To: Mechanical design
Subject: Kick-off, six-axis press brake bending robot

Our customers bend large sheets with two people at each press brake. They want a floor-standing six-axis robot that picks a sheet from a stack, feeds the press, follows the sheet through the bend and sets it down.

What it has to do:
- Payload 80 kg, gripper included, with its centre up to 250 mm in front of the tool face. It must be able to hold this at full stretch for minutes.
- Reach 2,565 mm from the base axis to the wrist centre.
- Bend lines lie 900 to 1,000 mm above the floor.
- Stacks may stand anywhere round the robot, so no direction may be out of reach.
- The wrist must roll through at least 300° in total and tilt at least 110° each way.
- Speed: at least 90°/s on the three large axes and 140°/s on the three wrist axes.
- Repeatability ±0.15 mm.

What it has to fit:
- Floor plates already in the halls: eight M20 anchors at (±260, ±190) and (±190, ±260) mm from the base axis.
- Grippers to ISO 9409-1-100-6-M8, with two 6 mm air lines brought to the wrist.
- Three-phase 400 V, from a separate cabinet that is not part of this job.
- IP54, against oil mist and mill scale.
- Mass at most 850 kg, so that a 1 t hall crane can place it.

We plan 300 a year. Factory cost without the cabinet should stay under 15,000 euros.

We are a medium-sized machine builder with our own machining, gear cutting, sheet metal, welding, painting and assembly. Foundries, forges, die casters, extruders, moulders, heat treaters and drive suppliers are all within reach.

## Design

**A low elbow for a bend line at one metre**

The reach is split into 500 mm from the base axis to J2, a 610 mm upper arm and a 1,455 mm forearm. J2 lies 356 mm above the floor, so with the upper arm upright the forearm lies level at 356 + 610 = 966 mm, which is the height of the bend line.

Two equal links of about 1,032 mm would ease J3. The payload's moment there would be 785 N × 1.49 m = 1,170 N m instead of 1,500. But the upright elbow would stand at 1,390 mm and the forearm would have to slope down into the press. I keep the long forearm and pay for it in the J3 drive.

A spring or gas balancer at J2 would allow a smaller drive, but adds a cylinder, two pivots and mass. J2 can carry the arm without one, so it is left out. That serves both the mass and the cost.

**A full turn, with the cables through the middle**

A cable loop outside the turret would have to sweep round it. Instead, J1 has a hollow reducer and a steel sleeve with a 62 mm bore. The motor stands beside the axis and drives through a spur pair.

A fixed stop block 30 mm wide, with 10 mm pads and a 30 mm pin at 300 mm radius, would cost asin(40/300) = 7.7° at each end and leave a dead sector of 15°. A dog that swings 28° each way between two padded lugs lets the pin pass the middle. J1 then meets its stop about half a degree beyond ±180°.

**Motors out at the wrist**

Three shafts nested through the forearm would keep the wrist motors back at the elbow, but need long tubes and bevel gears. Three 4.6 kg motors placed near their own axes load J3 by only 45 N × (0.79 + 1.24 + 1.43 m) = 156 N m, 6% of its rating. So J4's motor lies in a bulge of the forearm, J5's lies across the wrist and drives by belt, and J6's rides on the head.

The head hangs on one side of the wrist, on the J5 reducer's own bearings. A fork would need a second arm and bearing.

**What each axis needs and gets**

The payload weighs 785 N. The tool face is 206 mm from J5, so the load's centre is 456 mm out. Link moments are estimates until parts are weighed.

- J1 carries no weight in torque. The payload's inertia is 80 × 3.02² = 730 kg m², and the links add roughly as much. The 7,840 N m peak gives 5.4 rad/s², so 110°/s takes about 0.4 s. The reducer's bearing sees about 6,400 N m of tilt at rest and is allowed 20,600.
- J2 holds 785 × 2.52 = 1,980 N m of payload and about 2,200 of links. A 35 N m motor through 158:1 at 85% gives 4,700.
- J3 holds 1,500 N m of payload and about 930 of links. A 22 N m motor through 139:1 gives 2,600.
- J4 and J5 hold 785 × 0.456 = 358 N m, and the head adds about 15. They are rated 400 and 410.
- J6 is rated 245 N m, enough for a load centre 310 mm off its axis.

J1 and J2 use the same type of motor, and so do the three wrist axes, which saves cost in buying and spares. The reducers are bought cycloidal units, chosen for low backlash and because their bearings carry the next link. Their faces are made to our drawing.

**Iron near the base, aluminium beyond the elbow**

At 300 a year, sand-casting patterns pay. Dies for links this large do not, and welded links would need many fitted plates and hours of welding. Base, turret, upper arm and elbow are ductile iron: stiff, and close enough to the base or J3 for their weight to matter little. Forearm, J4 housing, wrist body and head are A356, supplied in T6. Even if J3's whole 7,800 N m peak acts at the forearm tube's root, the stress is 7,800 / 143 cm³ = 55 MPa, about a third of yield. Fatigue at the root's fillet has still to be worked out.

The castings need draft, cores and 3 mm of stock on machined faces. Structural screws whose heads bear on the aluminium links have hardened washers.

**Joints that go together every time**

A pilot centres each reducer's carrier. The dowels only clock it, in slots with 0.5 mm of room to each end, so scatter in their spacing cannot block assembly. Friction carries the torque: at J2, 12 screws × 110 kN × 0.15 × 0.098 m = 19,400 N m against a 12,250 peak. J6 is the tightest: 8 × 25 kN × 0.15 × 0.024 m = 720 N m against 610.

**The smaller pieces**

Gears are 16MnCr5, hobbed and case-hardened. The tool flange is turned from 42CrMo4, the cable sleeves from C45 and the J2 motor flange from aluminium bar. Flat covers are laser-cut, which needs no tooling, and gaskets are die-cut from NBR. O-rings and lip seals keep grease in and oil mist out.

**One loom from base to head**

Fourteen leads and hoses lie in a loose turn in the base, so J1's 180° is spread over 1.5 m. Ten go on in conduit up the outside of the upper arm, where J3's two branch off, and eight cross the elbow. Six pass J4 through a 34 mm bore and twist over 850 mm. Two air hoses end under the wrist.

**Assembly and service**

The turret, with its reducer, is lowered onto the base and screwed from below. The upper arm brings both its reducers to the turret. Elbow, forearm and bench-built wrist follow. The loom is laid in as the links go on, before clamps and covers close. Encoder batteries are changed by drawing out the connector plate with its leads plugged in.

**Check against the brief**

- Payload and holding at full stretch: not shown yet. J3 uses 93% of its rating, J4 93%, J5 91% and J2 89%, but on estimated link moments. These must be worked out from the parts' masses; above 1,100 N m of links, J3 needs a larger motor. Motor heating is to be tested, and the tilt on the J2 to J6 reducers' bearings is to be checked with their supplier.
- Reach: met, 500 + 610 + 1,455 = 2,565 mm.
- Bend line: met, forearm level at 966 mm, between 900 and 1,000.
- All directions: met, ±180°.
- Wrist: met, 340° of roll and ±130° of tilt, against 300° and ±110°.
- Speed: not shown under full load. Gearing and motor speed allow at least 105°/s on the large axes and 160°/s on the wrist. Lifting the payload at full stretch that fast asks 4,180 N m × 1.83 rad/s / 0.85 = 9 kW of J2's 5.5 kW motor for the second of a move, and J3 is overloaded in the same way. Even the 90°/s asked for takes 7.7 kW at J2. Before release, the supplier must confirm both motors' short-time torque at speed, or larger ones be fitted, and this is to be tested.
- Repeatability and IP54: to be tested.
- Anchors, air lines and 400 V: met, by eight 22 mm holes at the brief's places, two 6 mm hoses and 400 V motors.
- Tool face: met, with the six M8, the 63 mm recess, the dowel and the standard's 125 mm rim. A rim of 140 mm would come nearly level with J6's zero mark, but grippers that centre on the rim would not fit over it. So J6's zero groove is cut into the 125 mm rim, 9.5 mm below the mark's face.
- Mass: met, 740 kg of the 850 allowed.
- Volume: sand casting and machining suit 300 a year.
- Cost: not costed. Drives, castings, machining and assembly have yet to be priced against the 15,000 euros. Shared motor types, sand castings and no balancer serve it.

One weak spot I do not accept: the stops are meant for rated torque and a run at teaching speed, which is to be tested, but a full-speed runaway crushes the buffers and bends the J1 pin, which are then replaced. Before release, the stops of J1 to J3 must be made to halt the arm and its payload from full speed, even if they are spent in doing so. That is missed: at J1 alone the arm and payload bring ½ × 1,460 kg m² × (1.92 rad/s)² = 2.7 kJ to a pad 10 mm thick. The travel of each stop, and the strength of its pin, lugs and screws, have still to be worked out, and the model has the weaker stops.

A weak spot I accept: the dog's boss clears the connector inserts by only about 4 mm. One stays open: the J4 and J5 motors are enclosed and shed their heat through the castings round them. The torque that they can hold there must be settled with their maker.

design.py (build123d, millimetres) builds the pieces and their assembly, and ends with product, the parts list, where each made piece names the folder of its shop programs. Its other words: bodies: what moves as one, the first standing still; joins: how the copies of a body hold; joints: a tree, each at 0 in the pose drawn; stops: copies that meet at the end of a range; couples: gears, screws, belts and cables; followers: pushed along until they touch; cables: drawn only; order: each copy with the way it comes from, and how far; show: about six seconds of the product at work; stands: false if it is held, hung or bolted down; mounted: what a wall, door or bench holds; pushed: stays until it is moved on; yearly: how many are made in a year; spec: the ratings, loads, sizes and flows of such a product; drives: what moves each axis; tools: tool points with their payload. Part 1 of 5:

FILE: design.py
"""Six-axis robot for tending press brakes: 80 kg payload, 2565 mm reach."""

from functools import cache
from math import acos, asin, atan2, cos, degrees, hypot, pi, radians, sin, sqrt, tan

from build123d import *


J2_X, J2_Z = 500, 356
UPPER_ARM, FOREARM, FOREARM_Y = 610, 1455, 70
J1_POSE, J2_POSE, J3_POSE = -47, -2, 2
J2_RANGE, J3_RANGE = (-67, 150), (-190, 66)

# Foundry and screw threads
STOCK, DRAFT, LONG_DRAFT = 3, 2, 1.2
PITCH = {3: 0.5, 4: 0.7, 5: 0.8, 6: 1, 8: 1.25, 10: 1.5, 12: 1.75, 16: 2}
CLEAR = {3: 3.4, 4: 4.5, 5: 5.5, 6: 6.6, 8: 9, 10: 11, 12: 13.5, 16: 17.5}
HEAD_D = {3: 5.5, 4: 7, 5: 8.5, 6: 10, 8: 13, 10: 16, 12: 18, 16: 24}
SPOT_D = {4: 8, 5: 10, 6: 11, 8: 15, 10: 18, 12: 20, 16: 26}
WASHER = {6: (12, 1.6), 8: (16, 1.6), 10: (20, 2)}  # ISO 7089, 300 HV
FINE_PITCH = 1  # M10 x 1, on grease plugs and air fittings

# Fits and seals
PILOT_PLAY, PIN_PRESS, SLEEVE_PRESS = 0.04, 0.03, 0.08
DOWEL_PLAY, DOWEL_FLOAT = 0.02, 0.5  # a dowel's play across its slot, and its room to each end
BACKLASH = 0.05  # in modules, off each wheel's teeth, which are hardened after hobbing
BEARING_PRESS, BEARING_PLAY, BEARING_FLOAT = 0.02, 0.02, 0.5  # the inner ring is tight, the outer one slides and stands clear of its seat's floor
GASKET, GASKET_GAP = 1.2, 1
CORD, GROOVE_W, GROOVE_H = 3, 4, 2.5
THIN_CORD, THIN_GROOVE_W, THIN_GROOVE_H = 1.5, 2, 1.2


def polar(r, angle):
    return r * cos(radians(angle)), r * sin(radians(angle))


def ring(d, count, start=0):
    return [polar(d / 2, start + 360 * k / count) for k in range(count)]


def corners(u, v):
    return [(u, v), (-u, v), (-u, -v), (u, -v)]


# Servo motors: frame, length, flange, pilot, bolt circle, screw, shaft, shaft length, key width, height and length
MOTOR_180 = dict(frame=180, cap=140, length=368, flange=22, pilot=114.3, circle=200, screw=12, shaft=35, reach=79, key=(10, 8, 45), key_at=32)
MOTOR_138 = dict(frame=138, cap=96, length=295, flange=14, pilot=130, circle=165, screw=10, shaft=32, reach=58, key=(10, 8, 45), key_at=32)
MOTOR_80 = dict(frame=80, cap=76, length=210, flange=8, pilot=70, circle=90, screw=5, shaft=19, reach=35, key=(6, 6, 22), key_at=21)
MOTOR_IRON = {180: (144, 86), 138: (128, 84), 80: (64, 38)}  # diameters of stator and rotor, by frame
PILOT_H, SEAT_H, SHOULDER_H, HUB_AT = 3, 4, 4, 5

# Base, with its connector box toward -x
FOOT_D, FOOT_W, FOOT_LOW, FOOT_TOP, PAD_TOP, PAD_ANGLE = 744, 640, 10, 29, 34, 14
FOOT_FRONT, FOOT_NOTCH_Y, FOOT_NOTCH_D = 308, 158, 28
ANCHORS, ANCHOR_SEAT_D = corners(260, 190) + corners(190, 260), 40  # M20, with washers of 37
# The robot is lifted by four swivel hoist rings M12 of 1 t each, or by fork brackets, on the foot's corners,
# with J1 at 0, J2 at -67 and J3 at -75, which puts its centre of mass within 100 mm of the J1 axis.
HOIST_HOLES = corners(256, 218) + corners(218, 256)
FOOT_DOWELS = [(-228, -228), (228, 228)]
CONE_R, CONE_Z, CONE_TOP_R, CONE_TOP_Z, CONE_WALL = 287, 52, 232, 150, 17
DECK_LOW, DECK_TOP, DECK_R, ROOF_Z = 105, 141, 186, 116
FLOOR_R, FLOOR_SCREWS = 294, ring(566, 8, 22.5)
BOX_X, BOX_HALF, BOX_NECK, BOX_TOP, BOX_WALL = -395, 171, 140, 128, 14
BOX_MID, PLATE_T = (FOOT_LOW + BOX_TOP) / 2, 4
BOX_SCREWS = corners(161, 50) + [(60, 52), (60, -52), (-30, 52), (-30, -52)]
SOCKETS = {"16B": dict(at=(105, 14), length=113, pitch=103, cut=86), "10B": dict(at=(-70,), length=93, pitch=83, cut=65)}  # heavy connector sizes
SOCKET_W, SOCKET_PITCH, SOCKET_CUT, SOCKET_FLANGE = 43, 32, 35, 4
AIR_PORTS = [(-128, 16), (-128, -16)]
DOG_X, DOG_W, DOG_L, DOG_LOW, DOG_TOP, DOG_SWING = -368, 30, 88, 131, 167, 28
DOG_PIVOT_D, DOG_PIVOT_L, DOG_PIVOT_SEAT, DOG_BOSS_D = 16, 40, 117, 28
DOG_PAD, DOG_PAD_AT = (32, 24, 10), 48
LUG_GAP, LUG_T, LUG_L, LUG_H = DOG_W / 2 + DOG_PAD[2], 12, 66, 32
BOARD_W, BOARD_H, BOARD_T, BOARD_Y, SPACER_H = 96, 64, 1.6, -70, 45
BOARD_HOLES, ENCODER_SOCKETS = corners(43, 27), [(u, v) for u in (-28, 28) for v in (8, 0, -8)]
CELL_Y, CELL_PEG = 21.5, (23.25, 6)  # AA holders
MARK_W, MARK_H, MARK_T = 24, 14, 1
LONG_MARK_H = 56
J1_MARK_ANGLE, J2_MARK_ANGLE, J4_MARK_ANGLE, J6_MARK_ANGLE = 197, 45, 170, 180
J3_MARK_ANGLE, J5_MARK_ANGLE = 160, 70
BASE_CLAMP_Y, BASE_CLAMP_POST, BASE_CLAMP_T, BASE_CLAMP_SCREWS, EARTH_ANGLE = 59.5, 110, 20, ring(54, 2, 90), 140

# J1 drive
J1_FACE, J1_FLANGE_LOW, J1_SEAT, J1_TOP = 135, 170, 205, 236
J1_CARRIER_D, J1_SPIGOT_D, J1_FLANGE_D, J1_HOLLOW_D = 350, 390, 440, 90
J1_CARRIER_SCREWS, J1_CASE_SCREWS, J1_GEAR_SCREWS = ring(300, 12, 15), ring(418, 16, 11.25), ring(160, 6)
J1_DOWEL, J1_DRAIN_R, J1_DRAIN_ANGLE = [polar(150, 180)], 117, 60
J1_CRANKS, J1_CRANK_D = ring(220, 3, J1_DRAIN_ANGLE), 30
J1_MODULE, J1_PINION_Z, J1_GEAR_Z, J1_RATIO = 2, 26, 110, 35.61
J1_MOTOR_Y = -J1_MODULE * (J1_PINION_Z + J1_GEAR_Z) / 2
J1_GEAR_LOW, J1_GEAR_W, J1_CEILING, J1_STEM_D, J1_STEM_WAY = 250, 20, 281, 66, 84
J1_BEARING, J1_SLEEVE_SEAL, J1_STEM_SEAL = (90, 115, 13), (70, 90, 10), (80, 100, 10)
J1_STEM_BEARING, J1_STEM_BEARING_Z = (60, 78, 10), 291
J1_SLEEVE_D, J1_SLEEVE_BORE, J1_SLEEVE_TOP, J1_SLEEVE_FLANGE = 70, 62, 310, 6
J1_SLEEVE_SCREWS, GLAND_SCREWS, GLAND_T, GLAND_H = ring(92, 4, 45), ring(104, 2, 90), 5, 22

# Turret
SKIRT_R, SKIRT_LOW, SKIRT_TOP, TIER_R, WELL1_R, WELL1_Z, BOSS_TOP = 240, 154, 269, 194, 183, 298, 312
PEDESTAL_R, J1_PAD_LOW, J1_PAD = 70, 398, 420
NOSE_R, NOSE_FAR, NOSE_WALL, LAND_R, LAND_Y, NOSE_CONE_Y = 133, 192, 16, 165, 170, 95
WELL2_R, WELL2_Y, FLANK_R, FLANK_ANGLE = 121, 118, 520, 16
SIDE_SLOT, SIDE_SLOT_W = ((217, 368), (320, 403)), 46
CONDUIT_PORT, PORT_SCREWS = (235, 226), ring(54, 2)
STOP_PIN_X, STOP_PIN_D, STOP_PIN_L, STOP_PIN_LOW, STOP_BOSS_LOW = 300, 30, 90, 136, 176
TURRET_PLUGS, EYE_BOSS = [(-133, 63), (60, 134)], (212, 50)
J2_BUFFER, J2_OVERRUN = (50, 40, 10), 1  # diameter, height and stud; degrees past the range

# J2 drive
J2_MOTOR_Y, J2_FACE, J2_FLANGE_Y, J2_SEAT, J2_END = 50, 150, 210, 245, 287
J2_CARRIER_D, J2_SPIGOT_D, J2_FLANGE_D, J2_RATIO = 250, 284, 325, 159
J2_CARRIER_SCREWS, J2_CASE_SCREWS, J2_DOWELS = ring(196, 12, 15), ring(304, 16, 11.25), ring(196, 2)
J2_SEAL, J2_INPUT_SEAL, ADAPTER_SPIGOT = (284, 310, 14), (55, 72, 8), 76
ADAPTER_SCREWS = ring(96, 6, 30)

# Upper arm, about J2 and along z
HUB_R, HEAD_R, WAIST_R, ARM_WALL = 179, 156, 1250, 14
HUB_Y, ARM_INNER, ARM_MID = 197, 256, 285
HUB_CONE_R = 172  # the cone starts inside the hub's machined face, so that nothing stands proud of it toward the turret
ARM_CROWN = [(285, 285, 0), (295, 315, 3), (310, 345, 14), (320, 358, 38)]  # y at J3, y at J2, inset
HUB_DISH_R, HUB_DISH_Y = 128, 336
ARM_LUGS, ARM_LUG_W, ARM_LUG_DRAFT = [(108, 253, 200), (J2_MARK_ANGLE, 202, 168)], 55, 1.5  # angle, radius, y of the end
ARM_WINDOW_Z, ARM_COVER_W, ARM_COVER_H, COVER_T = 358, 200, 98, 2
ARM_COVER_SCREWS = corners(90, 39)
CLAMP_SPOTS, CLAMP_Y, CLAMP_PITCH = [(-72, 215), (-72, 455)], 352, 52
HUB_PLUGS, HEAD_PLUGS = ring(170, 2, 90), ring(186, 2)
J3_BUFFER, J3_OVERRUN, J3_STOP_Y, J3_STOP_R, J3_LEDGE = (40, 25, 8), 0.5, 230, 209, 12

# J3 drive
J3_MOTOR_Y, J3_FACE, J3_FLANGE_Y, J3_SEAT, J3_END = 328, 152, 217, 250, 281
J3_CARRIER_D, J3_SPIGOT_D, J3_FLANGE_D, J3_RATIO = 220, 255, 295, 139
J3_CARRIER_SCREWS, J3_CASE_SCREWS, J3_DOWELS = ring(186, 12, 15), ring(275, 16, 11.25), ring(186, 2)
J3_SEAL, J3_INPUT_SEAL = (255, 280, 12), (50, 68, 8)

# Elbow, about J3 on the forearm's centre line
DRUM_R, DRUM_NEAR, DRUM_FAR, DISH_R, ELBOW_COVER_T, ELBOW_WEB = 156, 45, 176, 146, 5, 64
ELBOW_X, ROOT_R, ELBOW_SLOPE, ELBOW_WALL, ELBOW_FLAT = 229, 112, 12.5, 11, -112
ELBOW_COVER_SCREWS, ELBOW_EYE = ring(274, 3, 83), 116
CABLE_HOLE, CABLE_PAD_H, CABLE_PAD_SCREWS = (112, 42, 58), 2.5, ring(80, 2, 40)
ELBOW_LUG_ANGLE, ELBOW_LUG = 28, ((95, 202, 56, 70), (DRUM_FAR + 24, 212, 20, 18))  # y, radius, length and width at its root and tip
ROOT_SCREWS, ROOT_DOWEL, ROOT_SPIGOT_D, ROOT_PLAY = ring(196, 12, 15), [(98, 0)], 150, 0.15

# Forearm
ROOT_T, TUBE_R, TUBE_ROOT_R, TUBE_KNEE, TUBE_WALL = 21, 74, 79, 537, 9
TUBE_END, END_T, END_R = 895, 25, 101
BULGE_X, BULGE_HALF, BULGE_Y, RAMP_X = 690, 55, -141, 548
ACCESS_SCREWS = [(718, 47), (718, -47), (836, 47), (836, -47), (643, 0)]
TUBE_BOSSES, TUBE_BOSS_Z = (388, 745), 84
END_SCREWS = [polar(88, a) for a in (0, 60, 90, 120, -60, -90, -120)]
END_DOWELS = [polar(88, a) for a in (30, -30)]
ROOT_RIB_X, ROOT_CLAMP_SCREWS, LEAD_CLAMP_T = ELBOW_X + 22, ring(106, 2, 90), 12

# J4 drive
J4_WALL, J4_BAND_X, J4_SEAT, J4_FLANGE_END, J4_FACE, J4_BACK = 911, 945, 1010, 1037, 1058, 988
J4_CARRIER_D, J4_SPIGOT_D, J4_FLANGE_D, J4_RATIO = 150, 176, 208, 32.54
J4_CASE_SCREWS = [polar(96, s * a) for a in (15, 45, 75, 105, 135) for s in (1, -1)]
J4_CARRIER_SCREWS, J4_DOWEL, J4_GEAR_SCREWS, J4_CASE_SINK = ring(116, 8, 22.5), [(58, 0)], ring(76, 6), 10.5
J4_MODULE, J4_PINION_Z, J4_GEAR_Z, J4_GEAR_X, J4_GEAR_W = 1.25, 29, 105, 918, 13
J4_MOTOR_Y = -J4_MODULE * (J4_PINION_Z + J4_GEAR_Z) / 2
J4_BEARING, J4_SEAL, J4_SLEEVE_D, J4_SLEEVE_BORE, J4_SLEEVE_SEAT = (50, 65, 7), (40, 52, 7), 40, 34, 18

# Wrist, about the wrist centre
WRIST_BACK, WRIST_R, NECK_X, NECK_HALF, WRIST_WALL = -403, 104, -372, 75, 10
CASE_BACK, CASE_FRONT, CASE_FAR = -287, -144, 110
PRONG_INNER, PRONG_OUTER, PRONG_R, PRONG_TAIL_R, BELT_SPAN, PRONG_RIM = -80, -149, 97, 81, 217.4, 13
BELT_COVER_H, BELT_COVER_WALL = 18, 4
AIR_OUTLETS, NECK_CLAMP_X, NECK_CLAMP_SCREWS = [(-312, 14), (-312, -14)], -350, ring(30, 2, 90)
WRIST_COVER_X, WRIST_COVER_SIZE, WRIST_WINDOW, WRIST_COVER_SCREWS = -225, (120, 128, 8), (101, 100, 14), corners(50, 57)
J5_MOTOR_Y, J5_PLATE_T, J5_PLATE_SCREWS = -116, 10, [(-22, 52), (-22, -52), (38, 52), (38, -52)]
J5_FACE, J5_FLANGE_Y, J5_SEAT, J5_END, J5_WALL, J5_BOSS_Y = -62, -85, -100, -118, -136, -140
J5_CARRIER_D, J5_SPIGOT_D, J5_FLANGE_D, J5_RATIO = 110, 130, 159, 105
J5_CARRIER_SCREWS, J5_DOWELS, J5_CASE_SCREWS = [polar(40, s * a) for a in range(30, 180, 30) for s in (1, -1)], ring(80, 2), ring(146, 12, 15)
J5_BEARING, J5_SEAL, J5_KEY, J5_GREASE, J5_CASE_SINK = (17, 35, 10), (22, 32, 6), (5, 5, 10), [polar(37, 50), polar(37, -50)], 8
BELT_PITCH, BELT_W, BELT_Y, DRIVER_Z, DRIVEN_Z, PULLEY_SEAT = 5, 15, -149, 28, 36, -152.5  # HTD 5M

# Head and tool flange
CHEEK_R, CHEEK_OUTER, CHEEK_INNER, CHEEK_SPOT_Y, BARREL_R, RIB_Z, RIB_T = 80, -76, -50, -52.5, 69, 50, 10
J6_MOTOR_X, J6_BACK, J6_SEAT, J6_FLANGE_END, J6_FACE = 80, 124, 145, 158, 185
J6_CARRIER_D, J6_SPIGOT_D, J6_FLANGE_D, J6_RATIO = 90, 110, 133, 81
J6_CARRIER_SCREWS, J6_DOWELS, J6_CASE_SCREWS = ring(48, 8, 22.5), [polar(32, a) for a in (0, 135)], ring(122, 12, 15)  # the dowels fit one way only
STRAP_X, STRAP_Y, STRAP_W = -15, 66, 12
TOOL_X, TOOL_D, TOOL_T, TOOL_RECESS, TOOL_RECESS_H = 206, 125, 19, 63, 6  # rim, holes and recess to ISO 9409-1-100-6-M8
TOOL_HOLES, TOOL_DOWEL = ring(100, 6, 30), [(50, 0)]


# Work planes, named by the way that they face

def up(z, x=0, y=0):
    return Plane((x, y, z), (1, 0, 0), (0, 0, 1))


def down(z, x=0, y=0):
    return Plane((x, y, z), (1, 0, 0), (0, 0, -1))


def near(y, x=0, z=0):
    return Plane((x, y, z), (1, 0, 0), (0, -1, 0))


def far(y, x=0, z=0):
    return Plane((x, y, z), (1, 0, 0), (0, 1, 0))


def front(x, y=0, z=0):
    return Plane((x, y, z), (0, 1, 0), (1, 0, 0))


def back(x, y=0, z=0):
    return Plane((x, y, z), (0, 1, 0), (-1, 0, 0))


def radial(at, angle, r, h=0):
    """The plane that faces outward at radius r and height h of the axis of at."""
    way = at.x_dir * cos(radians(angle)) + at.y_dir * sin(radians(angle))
    return Plane(at.origin + way * r + at.z_dir * h, at.z_dir.cross(way), way)


# Sketches

def outline(points):
    """A face with corners (u, v), or (u, v, radius) where they are rounded."""
    if sum(a[0] * b[1] - a[1] * b[0] for a, b in zip(points, points[1:] + points[:1])) < 0:
        points = points[::-1]
    spots, runs = [Vector(p[0], p[1]) for p in points], []
    for k, p in enumerate(points):
        here = spots[k]
        if len(p) < 3:
            runs.append((here, None, here))
            continue
        a, b = (spots[k - 1] - here).normalized(), (spots[(k + 1) % len(spots)] - here).normalized()
        half = acos(a.dot(b)) / 2
        runs.append((here + a * (p[2] / tan(half)), here + (a + b).normalized() * (p[2] / sin(half) - p[2]), here + b * (p[2] / tan(half))))
    edges = []
    for (start, middle, end), following in zip(runs, runs[1:] + runs[:1]):
        if middle is not None:
            edges.append(Edge.make_three_point_arc(start, middle, end))
        if (following[0] - end).length > 1e-6:
            edges.append(Edge.make_line(end, following[0]))
    return upward(edges)


def upward(edges):
    face = Face(Wire(edges))
    return face if face.normal_at().Z > 0 else -face


def oblong(w, h, r, u=0, v=0):
    return outline([(u + a, v + b, r) if r else (u + a, v + b) for a, b in corners(w / 2, h / 2)])


def disc(d, u=0, v=0):
    return Face(Wire.make_circle(d / 2, up(0, u, v)))


def lozenge(a, ra, b, rb):
    """Two circles and their outer tangents."""
    a, b = Vector(a), Vector(b)
    way, lean = degrees(atan2((b - a).Y, (b - a).X)), degrees(acos((ra - rb) / (b - a).length))
    p = [a + polar(ra, way + t) for t in (lean, 180, -lean)] + [b + polar(rb, way + t) for t in (-lean, 0, lean)]
    return upward([Edge.make_three_point_arc(*p[:3]), Edge.make_line(p[2], p[3]), Edge.make_three_point_arc(*p[3:]), Edge.make_line(p[5], p[0])])


def dowel_slot(d, place, datum=(0, 0)):
    """A slot for a dowel, which points at the pilot or hole that locates the piece."""
    place, r = Vector(place), (d + DOWEL_PLAY) / 2
    room = (place - Vector(datum)).normalized() * DOWEL_FLOAT
    return lozenge(place - room, r, place + room, r)


def involute_gear(module, teeth):
    """Spur teeth of 20 degrees, with a tooth on the x axis."""
    pitch = module * teeth / 2
    base, tip, root = pitch * cos(radians(20)), pitch + module, pitch - 1.25 * module
    unwound = lambda r: tan(acos(base / r)) - acos(base / r)
    half = lambda r: degrees((pi / 2 - BACKLASH) * module / (2 * pitch) + unwound(pitch) - unwound(r))
    low = max(base + 0.05 * module, root + 0.3 * module)
    flank, step, edges = (low, (low + tip) / 2, tip), 360 / teeth, []
    for k in range(teeth):
        rise, fall = ([polar(r, k * step + s * half(r)) for r in flank] for s in (-1, 1))
        gap = [fall[0], polar(root, (k + 0.5) * step), polar(low, (k + 1) * step - half(low))]
        edges += [Edge.make_three_point_arc(*rise), Edge.make_line(rise[2], fall[2]), Edge.make_three_point_arc(*fall[::-1]), Edge.make_three_point_arc(*gap)]
    return upward(edges)


# Features that add to or cut from the part being built

def pad(at, face, amount, taper=0, mode=Mode.ADD):
    extrude(at * face, amount=abs(amount), dir=at.z_dir * (1 if amount > 0 else -1), taper=taper, mode=mode)


def spin(at, points, mode=Mode.ADD):
    """Revolves the section (radius, height) about the normal of at."""
    revolve(Plane(at.origin, at.x_dir, -at.y_dir) * outline(points), Axis(at.origin, at.z_dir), mode=mode)


def rod(at, d, low, high, mode=Mode.ADD):
    add(Solid.make_cylinder(d / 2, high - low, at.offset(low)), mode=mode)


def ridge(at, face, amount, taper=LONG_DRAFT, mode=Mode.ADD):
    """Extrudes both ways from a parting plane, with draft."""
    with BuildPart(mode=Mode.PRIVATE) as halves:
        for way in (1, -1):
            pad(at, face, way * amount, taper)
    add(halves.part, mode=mode)


def blend(builder, radius, *places):
    """Rounds the edges that pass nearest to the places."""
    edges = builder.edges()
    fillet([edges.sort_by_distance(place)[0] for place in places], radius)


def blend_in(builder, radius):
    """Fillets the foot of the feature that was added last."""
    fillet(builder.edges(Select.NEW), radius)


def mark_pad(at, height=10):
    pad(at.offset(-height), oblong(MARK_W + 8, MARK_H + 6, 3), height, 5)


def turned(at, points):
    return Solid.revolve(Plane(at.origin, at.x_dir, -at.y_dir) * outline(points), 360, Axis(at.origin, at.z_dir))


def cut_all(at, spots, points):
    tool = turned(Plane.XY, points)
    add([tool.moved(at.location * Pos(*spot)) for spot in spots], mode=Mode.SUBTRACT)


# Machined features. Each lies below a plane that faces the tool, and is listed in MACHINED for the programs.

MACHINED = []


def note(kind, at, **sizes):
    MACHINED.append(dict(kind=kind, at=at, **sizes))


def level(at, w, h, above=STOCK + 4):
    """A flat face, w by h."""
    note("level", at, w=w, h=h, above=above)
    pad(at, oblong(w, h, 0), above, mode=Mode.SUBTRACT)


def bore(at, d, depth, core=0, above=STOCK + 1, lead=0):
    """A round seat with a flat floor; core is the diameter that is open already, lead its chamfer."""
    note("bore", at, d=d, depth=depth, core=core, above=above, lead=lead)
    mouth = [(d / 2, -lead), (d / 2 + lead, 0), (d / 2, 0)] if lead else []
    cut_all(at, [(0, 0)], [(0, -depth), (d / 2, -depth), *mouth, (d / 2, above), (0, above)])


def spigot(at, d, height, outer, lead=1):
    """Leaves a round pilot standing under at, and faces the shoulder out to outer."""
    note("spigot", at, d=d, height=height, outer=outer, lead=lead)
    cut_all(at, [(0, 0)], [(d / 2, -height), (outer / 2, -height), (outer / 2, 1), (d / 2 - lead, 1), (d / 2 - lead, 0), (d / 2, -lead)])


def pocket(at, face, above):
    """Clears an outline down to at."""
    note("pocket", at, face=face, above=above)
    pad(at, face, above, mode=Mode.SUBTRACT)


def slot(at, face, depth):
    """A blind slot whose flanks fit."""
    note("slot", at, face=face, depth=depth)
    pad(at, face, -depth, mode=Mode.SUBTRACT)


def back_face(at, d, outer, depth, sweep=360):
    """Faces the far side of a flange, depth under at, between d and outer, with a side cutter; outer < d from inside a bore."""
    note("back", at, d=d, outer=outer, depth=depth, sweep=sweep)
    section = Plane(at.origin, at.x_dir, -at.y_dir) * outline([(d / 2, -depth), (outer / 2, -depth), (outer / 2, -depth - 6), (d / 2, -depth - 6)])
    axis = Axis(at.origin, at.z_dir)
    revolve(section.rotate(axis, -sweep / 2), axis, sweep, mode=Mode.SUBTRACT)
    if sweep < 360:
        ends = [polar(d / 2 + 40, s * sweep / 2) for s in (1, -1)]
        cut_all(at, ends, [(0, -depth), (40, -depth), (40, -depth - 6), (0, -depth - 6)])


def point(d, jig):
    return d / 2 / tan(radians(59 if jig else 70))


def drill(at, spots, d, depth, above=0.5, jig=False, ream=False):
    rough = round((d - 0.2) * 20) / 20 if ream else d
    note("drill", at, spots=spots, d=d, rough=rough, depth=depth, above=above, jig=jig, ream=ream)
    low = [(0, -depth - 2 - point(rough, jig)), (rough / 2, -depth - 2), (rough / 2, -depth)] if ream else [(0, -depth - point(d, jig))]
    cut_all(at, spots, [*low, (d / 2, -depth), (d / 2, above), (0, above)])


def counterbore(at, spots, d, depth, above=STOCK):
    note("flat", at, spots=spots, d=d, depth=depth, above=above)
    cut_all(at, spots, [(0, -depth), (d / 2, -depth), (d / 2, above), (0, above)])


def tap(at, spots, d, depth, above=0.5, jig=False, fine=False):
    pitch = FINE_PITCH if fine else PITCH[d]
    core, deep = round((d - pitch) * 10 + 0.01) / 10, depth + 2 * pitch
    note("tap", at, spots=spots, d=d, pitch=pitch, depth=depth, core=core, deep=deep, above=above, jig=jig)
    cut_all(at, spots, [(0, -deep - point(core, jig)), (core / 2, -deep), (core / 2, -depth), (d / 2, -depth), (d / 2, above), (0, above)])


def motor_seat(at, motor, core, thread):
    bore(at, motor["pilot"], SEAT_H, core, above=0.5, lead=0.5)
    tap(at, ring(motor["circle"], 4, 45), motor["screw"], thread)


def keyway(at, shaft, key, depth):
    """The hub's keyway to DIN 6885, on the x side."""
    top = key_top(shaft, key) + 0.3
    pad(at, oblong(top, key[0], 0, top / 2), -depth, mode=Mode.SUBTRACT)


def key_top(shaft, key):
    return shaft / 2 + {5: 2, 6: 2.5, 10: 3}[key[0]]


# Base

def dog_side(side):
    """The inner face of the stop lug beside the dog, at the middle of its pad."""
    way, inward = Vector(polar(1, side * DOG_SWING)), Vector(polar(1, side * (DOG_SWING - 90)))
    return Plane(Vector(DOG_X, 0, BOX_TOP + 19) + way * DOG_PAD_AT - inward * LUG_GAP, way, inward + (0, 0, tan(radians(DRAFT))))


def box_plan(inset, rear):
    half = [(rear, BOX_HALF - inset), (-322 - inset / 2, BOX_HALF - inset, 40), (-283 - inset / 2, BOX_NECK - inset, 40), (-150, BOX_NECK - inset)]
    return outline(half + [(p[0], -p[1], *p[2:]) for p in half[::-1]])


BASE_MARK = up(BOX_TOP + 15, *polar(245, J1_MARK_ANGLE)).rotated((0, 0, J1_MARK_ANGLE - 90))
J1_DRAIN = Plane((*polar(252, J1_DRAIN_ANGLE), 124), (*polar(1, J1_DRAIN_ANGLE + 90), 0), (*polar(1, J1_DRAIN_ANGLE), tan(radians(DRAFT))))
EARTH_SEAT = down(DECK_LOW, *polar(70, EARTH_ANGLE)).rotated((0, 0, EARTH_ANGLE))


@cache
def base_skin():
    with BuildPart() as body:
        pad(up(FOOT_LOW), box_plan(0, BOX_X - 10), BOX_TOP - FOOT_LOW, LONG_DRAFT)
        pad(back(BOX_X - STOCK), oblong(400, 400, 0), 20, mode=Mode.SUBTRACT)
        fillet(body.edges().group_by(Axis.Z)[-1].filter_by(lambda e: abs(e.center().Y) > 1), 6)
        spin(up(0), [(0, FOOT_LOW), (CONE_R + 1, FOOT_LOW), (CONE_R, CONE_Z, 14), (CONE_TOP_R, CONE_TOP_Z, 4), (CONE_TOP_R - 14, CONE_TOP_Z, 4), (CONE_TOP_R - 18, J1_FACE - 1, 5),
                     (DECK_R + 2, J1_FACE - 1, 4), (DECK_R, DECK_TOP + STOCK), (J1_CARRIER_D / 2 - STOCK, DECK_TOP + STOCK), (J1_CARRIER_D / 2 - STOCK - 1, J1_FACE + STOCK), (0, J1_FACE + STOCK)])
        blend(body, 8, (-244, 0, BOX_TOP))
    with BuildPart() as foot:
        pad(up(FOOT_LOW), oblong(FOOT_W / 2 + FOOT_FRONT, FOOT_W, 0, (FOOT_FRONT - FOOT_W / 2) / 2), FOOT_TOP - FOOT_LOW, DRAFT)
        fillet(foot.edges().group_by(Axis.Z)[-1], 4)
        spin(up(0), [(0, 0), (FOOT_D / 2 - 2, 0), (FOOT_D / 2 - 4, FOOT_TOP + 1), (0, FOOT_TOP + 1)], Mode.INTERSECT)
        cut_all(up(FOOT_LOW, FOOT_FRONT + 2), [(0, FOOT_NOTCH_Y), (0, -FOOT_NOTCH_Y)], [(0, 0), (FOOT_NOTCH_D / 2, 0), (FOOT_NOTCH_D / 2 + 1, 25), (0, 25)])
    with BuildPart() as pads:
        with BuildSketch(up(FOOT_LOW)) as plan:
            with PolarLocations(0, 4, 45):
                add(outline([(0, 0), polar(FOOT_D, -PAD_ANGLE), polar(FOOT_D, PAD_ANGLE)]))
            Circle(FOOT_D / 2, mode=Mode.INTERSECT)
            Circle(CONE_R - 12, mode=Mode.SUBTRACT)
        extrude(amount=PAD_TOP - FOOT_LOW, taper=DRAFT)
        extrude(plan.sketch, amount=FOOT_LOW + STOCK, dir=(0, 0, -1), taper=DRAFT)
        blend(pads, 3, *((x, y, PAD_TOP) for x, y in ring(FOOT_D, 4, 45)))
    with BuildPart() as skin:
        add(foot.part)
        add(pads.part)
        add(body.part)
        spin(up(0), [(CONE_R - 8, FOOT_LOW + 5), (CONE_R + 12, FOOT_LOW + 5), (CONE_R + 11, FOOT_TOP + 1), (CONE_R + 1.5, FOOT_TOP + 2, 7), (CONE_R - 1, FOOT_TOP + 14), (CONE_R - 8, FOOT_TOP + 14)])
        pad(up(BOX_TOP - 2, DOG_X), disc(DOG_W + 8), 7, 8)
        pad(BASE_MARK.offset(-20), oblong(MARK_W + 14, MARK_H + 10, 4), 20, 8)
        pad(up(J1_DRAIN.origin.Z - 20).rotated((0, 0, J1_DRAIN_ANGLE)), oblong(30, 30, 5, 237 + 20 * tan(radians(DRAFT))), 31, DRAFT)  # drain boss
        for side in (1, -1):
            lug = up(BOX_TOP - 1, DOG_X).rotated((0, 0, side * DOG_SWING))
            pad(lug, oblong(LUG_L, LUG_T + 2, 3, LUG_L / 2 + 4, side * (LUG_GAP + LUG_T / 2 + 0.3)), LUG_H + 1, DRAFT)
            for along in (11, LUG_L - 3):
                loft([lug * oblong(13, 46, 3, along, side * (LUG_GAP + 28)), lug.offset(LUG_H - 2) * oblong(9, 14, 3, along, side * (LUG_GAP + 14))])
    return skin.part


@cache
def base_room():
    with BuildPart() as room:
        spin(up(0), [(0, -20), (CONE_R - CONE_WALL, -20), (CONE_R - CONE_WALL, CONE_Z - 4, 12), (CONE_TOP_R - 4, ROOF_Z, 12), (DECK_R + 4, ROOF_Z, 6),
                     (DECK_R - 20, DECK_LOW - STOCK, 6), (J1_SLEEVE_D / 2 - STOCK, DECK_LOW - STOCK), (J1_SLEEVE_D / 2 - STOCK, J1_FACE + 20), (0, J1_FACE + 20)])
        pad(up(FOOT_LOW + BOX_WALL + 1), box_plan(BOX_WALL + 5, BOX_X - 30), BOX_TOP - FOOT_LOW - 2 * BOX_WALL - 2)
        pad(up(BOX_TOP, DOG_X), disc(DOG_BOSS_D), -33, mode=Mode.SUBTRACT)
        pad(up(BOX_TOP - BOX_WALL, DOG_X + 30), oblong(90, 210, 20), -7, 30, Mode.SUBTRACT)  # the roof is thicker under the stop lugs
        pad(up(ROOF_Z + 2).rotated((0, 0, J1_DRAIN_ANGLE)), oblong(100, 26, 5, 205), -11, 10, Mode.SUBTRACT)  # rib round the drain
    return room.part


BOX_FACE = back(BOX_X, 0, BOX_MID)


def make_base():
    with BuildPart() as base:
        add(base_skin())
        add(base_room(), mode=Mode.SUBTRACT)
        tap(up(PAD_TOP), HOIST_HOLES, 12, PAD_TOP + STOCK + 4, jig=True)
        for x, y in corners(228, 228):
            level(down(0, x, y), 200, 200)
        bore(down(DECK_LOW), 2 * DECK_R - 36, 0, J1_SLEEVE_D - 10)
        bore(down(DECK_LOW), J1_SLEEVE_D + 2 * GROOVE_W, GROOVE_H, J1_SLEEVE_D - 10, above=0.5)
        bore(down(DECK_LOW + GROOVE_H), J1_SLEEVE_D, J1_FACE - DECK_LOW + 1.5, J1_SLEEVE_D - 10, above=0.5, lead=0.3)
        tap(EARTH_SEAT, [(0, 0)], 6, 14)
        tap(down(DECK_LOW), J1_SLEEVE_SCREWS, 6, 14)
        bore(up(DECK_TOP), 2 * DECK_R + 4, 0, J1_CARRIER_D - 12)
        bore(up(DECK_TOP), J1_CARRIER_D, DECK_TOP - J1_FACE, J1_SLEEVE_D - 4, above=0.5, lead=1)
        drill(up(J1_FACE), J1_CARRIER_SCREWS, CLEAR[16], J1_FACE - DECK_LOW + 1)
        drill(up(J1_FACE), J1_DOWEL, 10 - PIN_PRESS, 14, ream=True)
        drill(up(J1_FACE), [polar(J1_DRAIN_R, J1_DRAIN_ANGLE)], 22, 19)  # old grease leaves under the reducer, through the drain
        counterbore(up(PAD_TOP), ANCHORS, ANCHOR_SEAT_D, 1.5)
        drill(down(0), ANCHORS, 22, PAD_TOP + 1)
        drill(down(0), [(x, -y) for x, y in FOOT_DOWELS], 20, PAD_TOP + 1, ream=True)
        bore(up(DOG_LOW, DOG_X), DOG_W + 12, 0)
        counterbore(up(DOG_LOW, DOG_X), [(0, 0)], DOG_PIVOT_D, DOG_LOW - DOG_PIVOT_SEAT, above=0.5)
        tap(up(DOG_LOW, DOG_X), [(0, 0)], 12, 40)
        level(BOX_FACE, 2 * BOX_HALF + 10, BOX_TOP + 10)
        tap(BOX_FACE, BOX_SCREWS, 5, 12, jig=True)
        tap(down(FOOT_LOW), FLOOR_SCREWS, 5, 10, jig=True)
        drill(J1_DRAIN, [(0, 0)], 9, 125, jig=True)
        tap(J1_DRAIN, [(0, 0)], 10, 11, jig=True, fine=True)
        drill(radial(up(0), 270, CONE_TOP_R + 7, J1_FACE + 4.5), [(0, 0)], 9, 26, above=4, jig=True)  # water leaves the gutter here
    return base.part


# Turret

J2_AXIS = far(0, J2_X, J2_Z)
J1_SEAL_Z = J1_CEILING + J1_BEARING[2] + 2
J1_MOTOR_PAD = up(J1_PAD, 0, J1_MOTOR_Y)
J2_MARK = radial(J2_AXIS, -J2_MARK_ANGLE, LAND_R + 3, LAND_Y + 11)
PORT_SEAT = far(NOSE_FAR + 4, *CONDUIT_PORT)
J2_GREASE = up(J2_Z + 174, J2_X - 7, 165)
J1_MARK = radial(up(0), J1_MARK_ANGLE, SKIRT_R + 4, SKIRT_LOW + 18)
GLAND_SEAT = up(BOSS_TOP).rotated((0, 0, 90))


def j2_stop(end, r, y):
    """The buffer's seat, which faces a lug of the upper arm just past one end of J2's range."""
    side = 1 - 2 * end
    u, v = polar(1, ARM_LUGS[end][0] - J2_RANGE[end] + side * J2_OVERRUN)
    outward, ahead, lean = Vector(u, 0, v), Vector(-v, 0, u) * side, tan(radians(ARM_LUG_DRAFT))
    flank = Vector(J2_X, y, J2_Z) + outward * r + ahead * (ARM_LUG_W / 2 - (ARM_MID - y) * lean)
    facing = (Vector(0, lean, 0) - ahead).normalized()
    return Plane(flank - facing * J2_BUFFER[1], Vector(0, 1, 0) + ahead * lean, facing)


def stop_block(stop, axis, section, start, end, ledge=0):
    """A block under a buffer. Its section is (outward from the axis, toward the lug) from the middle of the seat, and it runs along y with draft."""
    toward = Vector(stop.z_dir.X, 0, stop.z_dir.Z).normalized()
    outward = toward.cross(Vector(0, 1, 0))
    outward *= 1 if outward.dot(stop.origin - axis) > 0 else -1
    with BuildPart() as block:
        pad(near(start), outline([(*tuple(stop.origin + outward * a + toward * b)[::2], *r) for a, b, *r in section]), start - end, LONG_DRAFT)
        pad(stop.offset(ledge), oblong(200, 200, 0), 40, mode=Mode.SUBTRACT)
        if ledge:
            pad(stop, oblong(100, 200, 0, -26), ledge, mode=Mode.SUBTRACT)
    return block.part


J2_STOPS = [j2_stop(0, ARM_LUGS[0][1], 221), j2_stop(1, ARM_LUGS[1][1] + 9, 193)]


def nose_side(inset):
    """The nose seen from the side: an arched back, the drum about J2 and a straight belly."""
    r, hub = NOSE_R - inset, Vector(J2_X, J2_Z)
    crest, chin, tail = hub + polar(r, 98), hub + polar(r, -80), (-215, 293 - inset)
    heel = chin + polar(330, 190)
    return upward([Edge.make_tangent_arc(crest, polar(1, 188), tail), Edge.make_line(tail, (tail[0], heel.Y)), Edge.make_line((tail[0], heel.Y), heel),
                   Edge.make_line(heel, chin), Edge.make_three_point_arc(chin, hub + (r, 0), crest)])


def nose_top(inset):
    """The nose seen from above: the tier about J1, a hollow flank on the motor's side and a flat one toward the arm."""
    r = TIER_R - inset
    leave, meet = polar(r, -52), (0, r)
    centre = Vector(polar(TIER_R + FLANK_R, -52))
    middle, knee = (centre + polar(FLANK_R + inset, a) for a in (117, 90 + FLANK_ANGLE))
    tip = knee + polar(380, FLANK_ANGLE)
    return upward([Edge.make_three_point_arc(meet, (-r, 0), leave), Edge.make_three_point_arc(leave, middle, knee), Edge.make_line(knee, tip),
                   Edge.make_line(tip, (tip.X, r)), Edge.make_line((tip.X, r), meet)])


@cache
def turret_skin():
    with BuildPart() as nose:
        ridge(near(0), nose_side(-2), SKIRT_R)
        pad(up(0), nose_top(0), 2 * J2_Z, mode=Mode.INTERSECT)
        blend(nose, 3, (400, -30, 470), (540, 20, 483))
    with BuildPart() as shoulder:
        pad(up(SKIRT_LOW), upward([Edge.make_three_point_arc(polar(SKIRT_R - 1, -35), (240, -98), (303, -64)), Edge.make_line((303, -64), (303, 60)),
                                   Edge.make_line((303, 60), (150, 60)), Edge.make_line((150, 60), polar(SKIRT_R - 1, -35))]), SKIRT_TOP - SKIRT_LOW + 10)
        ridge(near(0), outline([(140, SKIRT_LOW + 1), (205, SKIRT_LOW + 1), (304, 190), (245, SKIRT_TOP + 2, 70), (140, SKIRT_TOP + 2)]), 160, mode=Mode.INTERSECT)
        blend(shoulder, 10, (232, -103, 263))
    with BuildPart() as skin:
        add(nose.part)
        spin(up(0), [(0, SKIRT_LOW - STOCK), (SKIRT_R + 1.5, SKIRT_LOW - STOCK), (SKIRT_R - 1, SKIRT_TOP - 1, 13), (TIER_R + 15, SKIRT_TOP + 3, 4), (TIER_R + 12, SKIRT_TOP + 10, 4),
                     (TIER_R + 4, SKIRT_TOP + 12, 8), (TIER_R - 3, SKIRT_TOP + 24), (0, SKIRT_TOP + 24)])
        add(shoulder.part)
        spin(J2_AXIS, [(0, NOSE_CONE_Y - 12), (NOSE_R - 4, NOSE_CONE_Y - 12), (NOSE_R + 1, NOSE_CONE_Y, 15), (LAND_R, LAND_Y, 15), (LAND_R, NOSE_FAR + STOCK), (0, NOSE_FAR + STOCK)])
        blend_in(skin, 4)
        crest, foot = (Vector(J2_X, J2_Z) + polar(r, 121) for r in (LAND_R - 0.5, NOSE_R - 1))
        fin = outline([(292, 440), (440, 440), (crest.X, crest.Y), (292, 454)])
        loft([near(LAND_Y) * fin, near(NOSE_CONE_Y) * outline([(420, 440), (440, 440), (foot.X, foot.Y), (420, 464)])])
        pad(near(NOSE_FAR - 1), fin, NOSE_FAR - 1 - LAND_Y)
        spin(up(WELL1_Z), [(0, BOSS_TOP - WELL1_Z), (68, BOSS_TOP - WELL1_Z, 4), (70, 0, 6), (WELL1_R, 0, 12), (WELL1_R + 3, 200), (0, 200)], Mode.SUBTRACT)
        spin(up(0, 0, J1_MOTOR_Y), [(0, WELL1_Z - 10), (PEDESTAL_R - 13, WELL1_Z - 10), (PEDESTAL_R - 13, 325), (PEDESTAL_R, 338, 8), (PEDESTAL_R, J1_PAD_LOW + 1), (0, J1_PAD_LOW + 1)])
        pad(up(J1_PAD_LOW, 0, J1_MOTOR_Y), oblong(182, 182, 26), J1_PAD + STOCK - J1_PAD_LOW)
        for x in (-34, 34):
            pad(near(J1_MOTOR_Y - 85, x, J1_PAD_LOW + 10), oblong(18, 17, 4), 11, DRAFT)
            blend_in(skin, 2)
        pad(up(415, *EYE_BOSS), disc(34), 28, 5)
        blend_in(skin, 4)
        pad(up(J2_Z + 140, J2_X - 7, 165), disc(36), 34, 5)  # grease boss
        blend_in(skin, 4)
        pad(near(-52, 284, 294), disc(54), 26, 5)
        blend_in(skin, 4)
        pad(near(-70, 240, 0), lozenge((0, 284), 14, (0, 310), 14), 28, 5)
        ridge(near(0, -SKIRT_R - 2, 240), oblong(20, 56, 6), 14, 8)
        for mark in (J1_MARK, J2_MARK):
            mark_pad(mark)
        pad(down(215, STOP_PIN_X), disc(64), 215 - STOP_BOSS_LOW, 5)
        add(stop_block(J2_STOPS[0], J2_AXIS.origin, [(-27, 6), (29, 6), (29, -34, 6), (-27, -46, 6)], NOSE_FAR - 5, 247))
        add(stop_block(J2_STOPS[1], J2_AXIS.origin, [(-27, 6), (28, 6), (28, -10, 6), (-16, -62, 6), (-42, -50, 6), (-42, -14, 6)], 166, 219).split(up(SKIRT_LOW)))
        pad(far(NOSE_FAR - 5, *CONDUIT_PORT), disc(66), 9, 5)
    return skin.part


@cache
def turret_room():
    with BuildPart() as hollow:
        pad(near(SKIRT_R), nose_side(NOSE_WALL), 2 * SKIRT_R)
        pad(up(0), nose_top(NOSE_WALL), 2 * J2_Z, mode=Mode.INTERSECT)
        spin(up(0), [(0, 0), (SKIRT_R - 6, 0), (SKIRT_R - 6, 250, 20), (TIER_R + 3, 280, 20), (TIER_R + 5, 600), (0, 600)], Mode.SUBTRACT)
        spin(J2_AXIS, [(0, -200), (WELL2_R + 14, -200), (WELL2_R + 14, WELL2_Y - 5), (LAND_R + 8, LAND_Y - 10), (LAND_R + 8, 300), (0, 300)], Mode.SUBTRACT)
        pad(down(240, STOP_PIN_X), disc(60), 80, mode=Mode.SUBTRACT)
    with BuildPart() as room:
        add(hollow.part)
        pad(near(0), lozenge(SIDE_SLOT[0], SIDE_SLOT_W / 2, SIDE_SLOT[1], SIDE_SLOT_W / 2), 135)
        pad(front(WELL1_R - 25, 30, 358), oblong(84, 60, 22), 65)
        rod(far(0, *CONDUIT_PORT), 40, 150, NOSE_FAR + 30)
        spin(J2_AXIS, [(0, -70), (WELL2_R + 1, -70), (WELL2_R, WELL2_Y - STOCK, 6), (ADAPTER_SPIGOT / 2 - STOCK, WELL2_Y - STOCK), (ADAPTER_SPIGOT / 2 - STOCK, J2_FACE - 6), (42, J2_FACE - 6),
                       (42, J2_FACE + STOCK), (J2_CARRIER_D / 2 - STOCK, J2_FACE + STOCK), (J2_CARRIER_D / 2 - STOCK, J2_FACE + 8 + STOCK), (J2_SPIGOT_D / 2 - 1, J2_FACE + 8 + STOCK),
                       (J2_SPIGOT_D / 2 - 1, NOSE_FAR - J2_SEAL[2] + STOCK), (J2_SEAL[1] / 2 - STOCK, NOSE_FAR - J2_SEAL[2] + STOCK), (J2_SEAL[1] / 2 - STOCK, NOSE_FAR + 20), (0, NOSE_FAR + 20)])
        spin(up(0), [(0, 130), (J1_FLANGE_D / 2 + 7, 130), (J1_FLANGE_D / 2 + 5, J1_SEAT - STOCK, 2), (J1_SPIGOT_D / 2 - STOCK, J1_SEAT - STOCK), (J1_SPIGOT_D / 2 - STOCK, J1_TOP - 1),
                     (J1_SPIGOT_D / 2 - 7, J1_TOP - 1), (J1_SPIGOT_D / 2 - 8, J1_TOP + 20, 12), (WELL1_R - 4, J1_CEILING, 6), (68, J1_CEILING), (66, J1_CEILING - STOCK), (J1_BEARING[1] / 2 - STOCK, J1_CEILING - STOCK),
                     (J1_BEARING[1] / 2 - STOCK, J1_CEILING + 8), (38, J1_CEILING + 10), (38, BOSS_TOP + 20), (0, BOSS_TOP + 20)])
        seat = J1_STEM_BEARING[1] / 2 - STOCK
        spin(up(0, 0, J1_MOTOR_Y), [(0, J1_CEILING - 5), (seat, J1_CEILING - 5), (seat, WELL1_Z - 2), (J1_STEM_WAY / 2, WELL1_Z + 10), (J1_STEM_WAY / 2, J1_PAD + 20), (0, J1_PAD + 20)])
    return room.part

def make_turret():
    with BuildPart() as turret:
        add(turret_skin())
        add(turret_room(), mode=Mode.SUBTRACT)
        tap(up(WELL1_Z), TURRET_PLUGS, 10, WELL1_Z - J1_CEILING + 4, jig=True, fine=True)
        drill(J2_AXIS.offset(J2_FACE), J2_CARRIER_SCREWS, CLEAR[16], J2_FACE - WELL2_Y + 4, above=STOCK + 1, jig=True)
        bore(down(SKIRT_LOW), 2 * SKIRT_R + 6, 0, J1_FLANGE_D + 4)
        bore(down(J1_SEAT), J1_FLANGE_D + 4, 0, J1_SPIGOT_D - 12)
        bore(down(J1_SEAT), J1_SPIGOT_D, J1_TOP + 1.5 - J1_SEAT, J1_SPIGOT_D - 20, above=0.5, lead=1)
        tap(down(J1_SEAT), J1_CASE_SCREWS, 12, 24)
        bore(down(J1_CEILING - 0.5), 140, 0, 100)
        bore(down(J1_CEILING - 0.5), J1_BEARING[1] + BEARING_PLAY, J1_BEARING[2] + 0.5 + BEARING_FLOAT, 72, above=0.5, lead=0.5)
        bore(down(J1_CEILING + J1_BEARING[2]), J1_BEARING[1] - 9, 2, 72, above=0.5)
        bore(down(J1_SEAL_Z), J1_SLEEVE_SEAL[1], J1_SLEEVE_SEAL[2], 72, above=0.5, lead=1)
        bore(down(J1_CEILING, 0, J1_MOTOR_Y), J1_STEM_BEARING[1] + BEARING_PLAY, WELL1_Z + 7 - J1_CEILING, J1_STEM_BEARING[1] - 10, above=1, lead=0.5)
        bore(down(STOP_BOSS_LOW, STOP_PIN_X), STOP_PIN_D - PIN_PRESS, STOP_PIN_LOW + STOP_PIN_L - STOP_BOSS_LOW, above=1, lead=0.5)
        level(J1_MOTOR_PAD.rotated((0, 0, 90)), 200, 190)
        motor_seat(J1_MOTOR_PAD, MOTOR_180, J1_STEM_WAY - 4, 26)
        bore(J1_MOTOR_PAD.offset(-SEAT_H), J1_STEM_SEAL[1], J1_STEM_SEAL[2], J1_STEM_WAY - 4, above=0.5, lead=0.5)
        tap(up(443, *EYE_BOSS), [(0, 0)], 12, 32)  # an eye here lifts the turret alone, 240 kg with its reducer, when the arm is off
        bore(J2_AXIS.offset(NOSE_FAR), 2 * LAND_R + 6, 0, J2_SEAL[1] - 10)
        bore(J2_AXIS.offset(NOSE_FAR), J2_SEAL[1], J2_SEAL[2], J2_SPIGOT_D - 6, above=0.5, lead=1)
        bore(J2_AXIS.offset(NOSE_FAR - J2_SEAL[2]), J2_SPIGOT_D + 4, NOSE_FAR - J2_SEAL[2] - J2_FACE - 8, J2_CARRIER_D - 10, above=0.5)
        bore(J2_AXIS.offset(J2_FACE + 8), J2_CARRIER_D, 8, 83, above=0.5, lead=1)
        drill(J2_AXIS.offset(J2_FACE), J2_DOWELS, 10 - PIN_PRESS, J2_FACE - WELL2_Y + 4, ream=True)
        well = near(WELL2_Y, J2_X, J2_Z)
        bore(well, 140, 0, ADAPTER_SPIGOT - 10)
        bore(well, ADAPTER_SPIGOT + 2 * GROOVE_W, GROOVE_H, ADAPTER_SPIGOT - 10, above=0.5)
        bore(well.offset(-GROOVE_H), ADAPTER_SPIGOT, J2_FACE - WELL2_Y - 5 - GROOVE_H, ADAPTER_SPIGOT - 10, above=0.5, lead=0.3)
        counterbore(well, J2_CARRIER_SCREWS, SPOT_D[16], 0, above=STOCK + 1)
        tap(well, ADAPTER_SCREWS, 8, 17)
        tap(J2_GREASE, [(0, 0)], 10, 35, jig=True, fine=True)
        tap(GLAND_SEAT, GLAND_SCREWS, 5, 9, jig=True)
        for stop in J2_STOPS:
            tap(stop, [(0, 0)], J2_BUFFER[2], 17, jig=True)
        tap(PORT_SEAT, PORT_SCREWS, 5, 10, jig=True)
        tap(near(-98, 240, 297), [(0, 13), (0, -13)], 6, 10, jig=True)
        drill(radial(J2_AXIS, -23, 152, 140), [(0, 0)], 14, 5, above=6, jig=True)
    return turret.part


# Upper arm

WAIST_Z = ((HUB_R + WAIST_R) ** 2 - (HEAD_R + WAIST_R) ** 2 + UPPER_ARM ** 2) / (2 * UPPER_ARM)
J3_GREASE = far(J3_MOTOR_Y - 5, 0, UPPER_ARM)
WAIST_X = sqrt((HUB_R + WAIST_R) ** 2 - WAIST_Z ** 2)
ARM_MARK = near(ARM_LUGS[1][2], *polar(190, J2_MARK_ANGLE)).rotated((0, 90 - J2_MARK_ANGLE, 0))


def j3_stop(side):
    """The buffer's seat, which faces the flank of the elbow's lug just past one end of J3's range."""
    (root_y, _, _, root_w), (tip_y, _, _, tip_w) = ELBOW_LUG
    u, v = polar(1, J3_RANGE[1] + J3_OVERRUN - ELBOW_LUG_ANGLE)
    outward, toward, lean = Vector(side * u, 0, -v), Vector(side * v, 0, u), (root_w - tip_w) / 2 / (tip_y - root_y)
    flank = Vector(0, J3_STOP_Y, UPPER_ARM) + outward * J3_STOP_R - toward * (root_w / 2 - (J3_STOP_Y - FOREARM_Y - root_y) * lean)
    facing = (toward - (0, lean, 0)).normalized()
    return Plane(flank - facing * J3_BUFFER[1], Vector(0, 1, 0) + toward * lean, facing)


J3_STOPS = [j3_stop(1), j3_stop(-1)]
ARM_HEAD_PAD = radial(far(0, 0, UPPER_ARM), J3_MARK_ANGLE, HEAD_R + 6, ARM_MID)
ARM_HEAD_MARK = Plane(ARM_HEAD_PAD.location * Rot(DRAFT, 0, 0) * Pos(0, -22))


def arm_outline(inset):
    """Hub, head and the hollow flanks between them."""
    centre, head, waist = Vector(WAIST_X, WAIST_Z), Vector(0, UPPER_ARM), WAIST_R + inset
    flank = [centre - centre.normalized() * waist, centre - Vector(waist, 0), centre - (centre - head).normalized() * waist]
    other = [Vector(-p.X, p.Y) for p in flank]
    return upward([Edge.make_three_point_arc(*flank), Edge.make_three_point_arc(flank[2], (0, UPPER_ARM + HEAD_R - inset), other[2]),
                   Edge.make_three_point_arc(*other[::-1]), Edge.make_three_point_arc(other[0], (0, inset - HUB_R), flank[0])])


def crown(at_head, at_hub):
    return near(at_head, 0, UPPER_ARM).rotated((degrees(atan2(at_hub - at_head, UPPER_ARM)), 0, 0)).location * Pos(0, -UPPER_ARM)


@cache
def upper_arm_skin():
    with BuildPart() as skin:
        loft([near(ARM_MID) * arm_outline(0), near(HUB_Y - STOCK) * arm_outline(6)], ruled=True)
        spin(far(0), [(HUB_CONE_R, HUB_Y - 6), (210, 243, 10), (240, ARM_INNER, 10), (900, ARM_INNER), (900, HUB_Y - 6)], Mode.SUBTRACT)
        loft([crown(a, b) * arm_outline(inset) for a, b, inset in ARM_CROWN])
        pad(near(ARM_INNER + 1, 0, UPPER_ARM), disc(2 * HEAD_R - 6), ARM_INNER + 1 - J3_SEAT + STOCK, DRAFT)
        pad(far(300, 0, UPPER_ARM), oblong(156, 156, 22), J3_MOTOR_Y + STOCK - 300, 6)
        blend_in(skin, 4)
        for u, v in HEAD_PLUGS:
            pad(far(305, u, UPPER_ARM - v), disc(26), J3_GREASE.origin.Y - 305, 5)
        spin(far(0), [(0, HUB_DISH_Y), (HUB_DISH_R - 6, HUB_DISH_Y, 8), (HUB_DISH_R + 6, HUB_DISH_Y + 40), (0, HUB_DISH_Y + 40)], Mode.SUBTRACT)
        for angle, r, y in ARM_LUGS:  # stop lugs of J2
            pad(near(ARM_MID, *polar(r, angle)).rotated((0, -angle, 0)), oblong(49, ARM_LUG_W, 5), ARM_MID - y, ARM_LUG_DRAFT)
        for stop in J3_STOPS:  # the lug meets the ledge before the forearm can meet the turret
            add(stop_block(stop, Vector(0, 0, UPPER_ARM), [(-22, 26), (22, 26), (22, -18, 6), (6, -46, 6), (-22, -46, 6)], ARM_MID, 213, J3_LEDGE))
        pad(Plane(ARM_HEAD_PAD.origin, ARM_HEAD_PAD.x_dir, (0, -1, 0)), oblong(MARK_W + 8, 24, 3, 0, -12), ARM_MID - J3_SEAT - 3, DRAFT)
        pad(near(ARM_INNER + 1, 0, ARM_WINDOW_Z), oblong(ARM_COVER_W + 12, ARM_COVER_H + 12, 14), 4, 8)
        for x, z in CLAMP_SPOTS:
            pad(far(310, x, z), lozenge((-CLAMP_PITCH / 2, 0), 14, (CLAMP_PITCH / 2, 0), 14), CLAMP_Y - 310, 4)
    return skin.part


@cache
def upper_arm_room():
    with BuildPart() as room:
        loft([near(ARM_INNER + ARM_WALL) * arm_outline(ARM_WALL + 3), crown(292, 320) * arm_outline(ARM_WALL + 4), crown(304, 343) * arm_outline(ARM_WALL + 28)], ruled=True)
        rod(far(0), 2 * HUB_R - 20, 200, 400, Mode.SUBTRACT)
        rod(far(0, 0, UPPER_ARM), 2 * HEAD_R - 4, 200, 400, Mode.SUBTRACT)
        pad(near(ARM_INNER + ARM_WALL + 5, 0, ARM_WINDOW_Z), oblong(ARM_COVER_W - 40, ARM_COVER_H - 34, 16), 45)
        spin(far(0), [(0, HUB_Y - 25), (J2_FLANGE_D / 2 - 2, HUB_Y - 25), (J2_FLANGE_D / 2 - 2, J2_SEAT - STOCK), (J2_SPIGOT_D / 2 - STOCK, J2_SEAT - STOCK), (J2_SPIGOT_D / 2 - STOCK, J2_END + 1),
                      (J2_SPIGOT_D / 2 - 7, J2_END + 1), (J2_SPIGOT_D / 2 - 10, HUB_DISH_Y - 20, 16), (0, HUB_DISH_Y - 20)])
        spin(far(0, 0, UPPER_ARM), [(0, J3_SEAT - 25), (J3_SPIGOT_D / 2 - STOCK, J3_SEAT - 25), (J3_SPIGOT_D / 2 - STOCK, J3_END + 1), (J3_SPIGOT_D / 2 - 8, J3_END + 1), (100, 300, 10), (29, 300), (29, J3_MOTOR_Y + 20), (0, J3_MOTOR_Y + 20)])
    return room.part


ARM_COVER_SEAT = near(ARM_INNER - 2, 0, ARM_WINDOW_Z)


def make_upper_arm():
    with BuildPart() as arm:
        add(upper_arm_skin())
        add(upper_arm_room(), mode=Mode.SUBTRACT)
        tap(far(HUB_DISH_Y), HUB_PLUGS, 10, 24, jig=True, fine=True)
        tap(J3_GREASE, HEAD_PLUGS, 10, 28, jig=True, fine=True)
        bore(near(HUB_Y), 2 * HUB_R - 2, 0, J2_FLANGE_D - 8)
        bore(near(HUB_Y), J2_FLANGE_D + 2, J2_SEAT - HUB_Y, J2_SPIGOT_D - 10, above=0.5, lead=1)
        bore(near(J2_SEAT), J2_SPIGOT_D, J2_END + 1.5 - J2_SEAT, J2_SPIGOT_D - 20, above=0.5, lead=1)
        tap(near(J2_SEAT), J2_CASE_SCREWS, 12, 24)
        head = near(J3_SEAT, 0, UPPER_ARM)
        bore(head, 2 * HEAD_R + 2, 0, J3_SPIGOT_D - 10)
        bore(head, J3_SPIGOT_D, J3_END + 1.5 - J3_SEAT, J3_SPIGOT_D - 24, above=0.5, lead=1)
        tap(head, J3_CASE_SCREWS, 12, 21)
        pocket(ARM_COVER_SEAT, oblong(ARM_COVER_W + 18, ARM_COVER_H + 18, 14), 3)
        tap(ARM_COVER_SEAT, ARM_COVER_SCREWS, 5, 10)
        seat = far(J3_MOTOR_Y, 0, UPPER_ARM)
        bore(seat, 204, 0, 54)
        motor_seat(seat, MOTOR_138, 54, 19)
        bore(seat.offset(-SEAT_H), J3_INPUT_SEAL[1], J3_INPUT_SEAL[2] + 2, 54, above=0.5, lead=0.5)
        for x, z in CLAMP_SPOTS:
            tap(far(CLAMP_Y, x, z), ring(CLAMP_PITCH, 2), 6, 12)
        for stop in J3_STOPS:
            tap(stop, [(0, 0)], J3_BUFFER[2], 14, jig=True)
    return arm.part


# Elbow

ELBOW_TOP = Plane(Vector(polar(DRUM_R, 90 - ELBOW_SLOPE)).rotate(Axis.X, 90), (cos(radians(ELBOW_SLOPE)), 0, -sin(radians(ELBOW_SLOPE))), (sin(radians(ELBOW_SLOPE)), 0, cos(radians(ELBOW_SLOPE))))
CABLE_PORT = Plane(ELBOW_TOP.from_local_coords((CABLE_HOLE[0] - ELBOW_TOP.origin.X, CABLE_HOLE[1])), ELBOW_TOP.x_dir, ELBOW_TOP.z_dir)
CONDUIT_SLANT = 45
FITTING_SEAT = CABLE_PORT.offset(CABLE_PAD_H)
FITTING_BORE = Pos(-8, 0, 4) * Rot(0, 180 - CONDUIT_SLANT, 0) * Rot(0, 0, 90)
CONDUIT_ENTRY = Plane(FITTING_SEAT.location * FITTING_BORE)
ELBOW_MARK = radial(far(0), J3_MARK_ANGLE, DRUM_R + 5, DRUM_FAR - 12)
J3_DRAIN = radial(far(0), 115, DRUM_R + 0.5, J3_FACE - FOREARM_Y + 15)
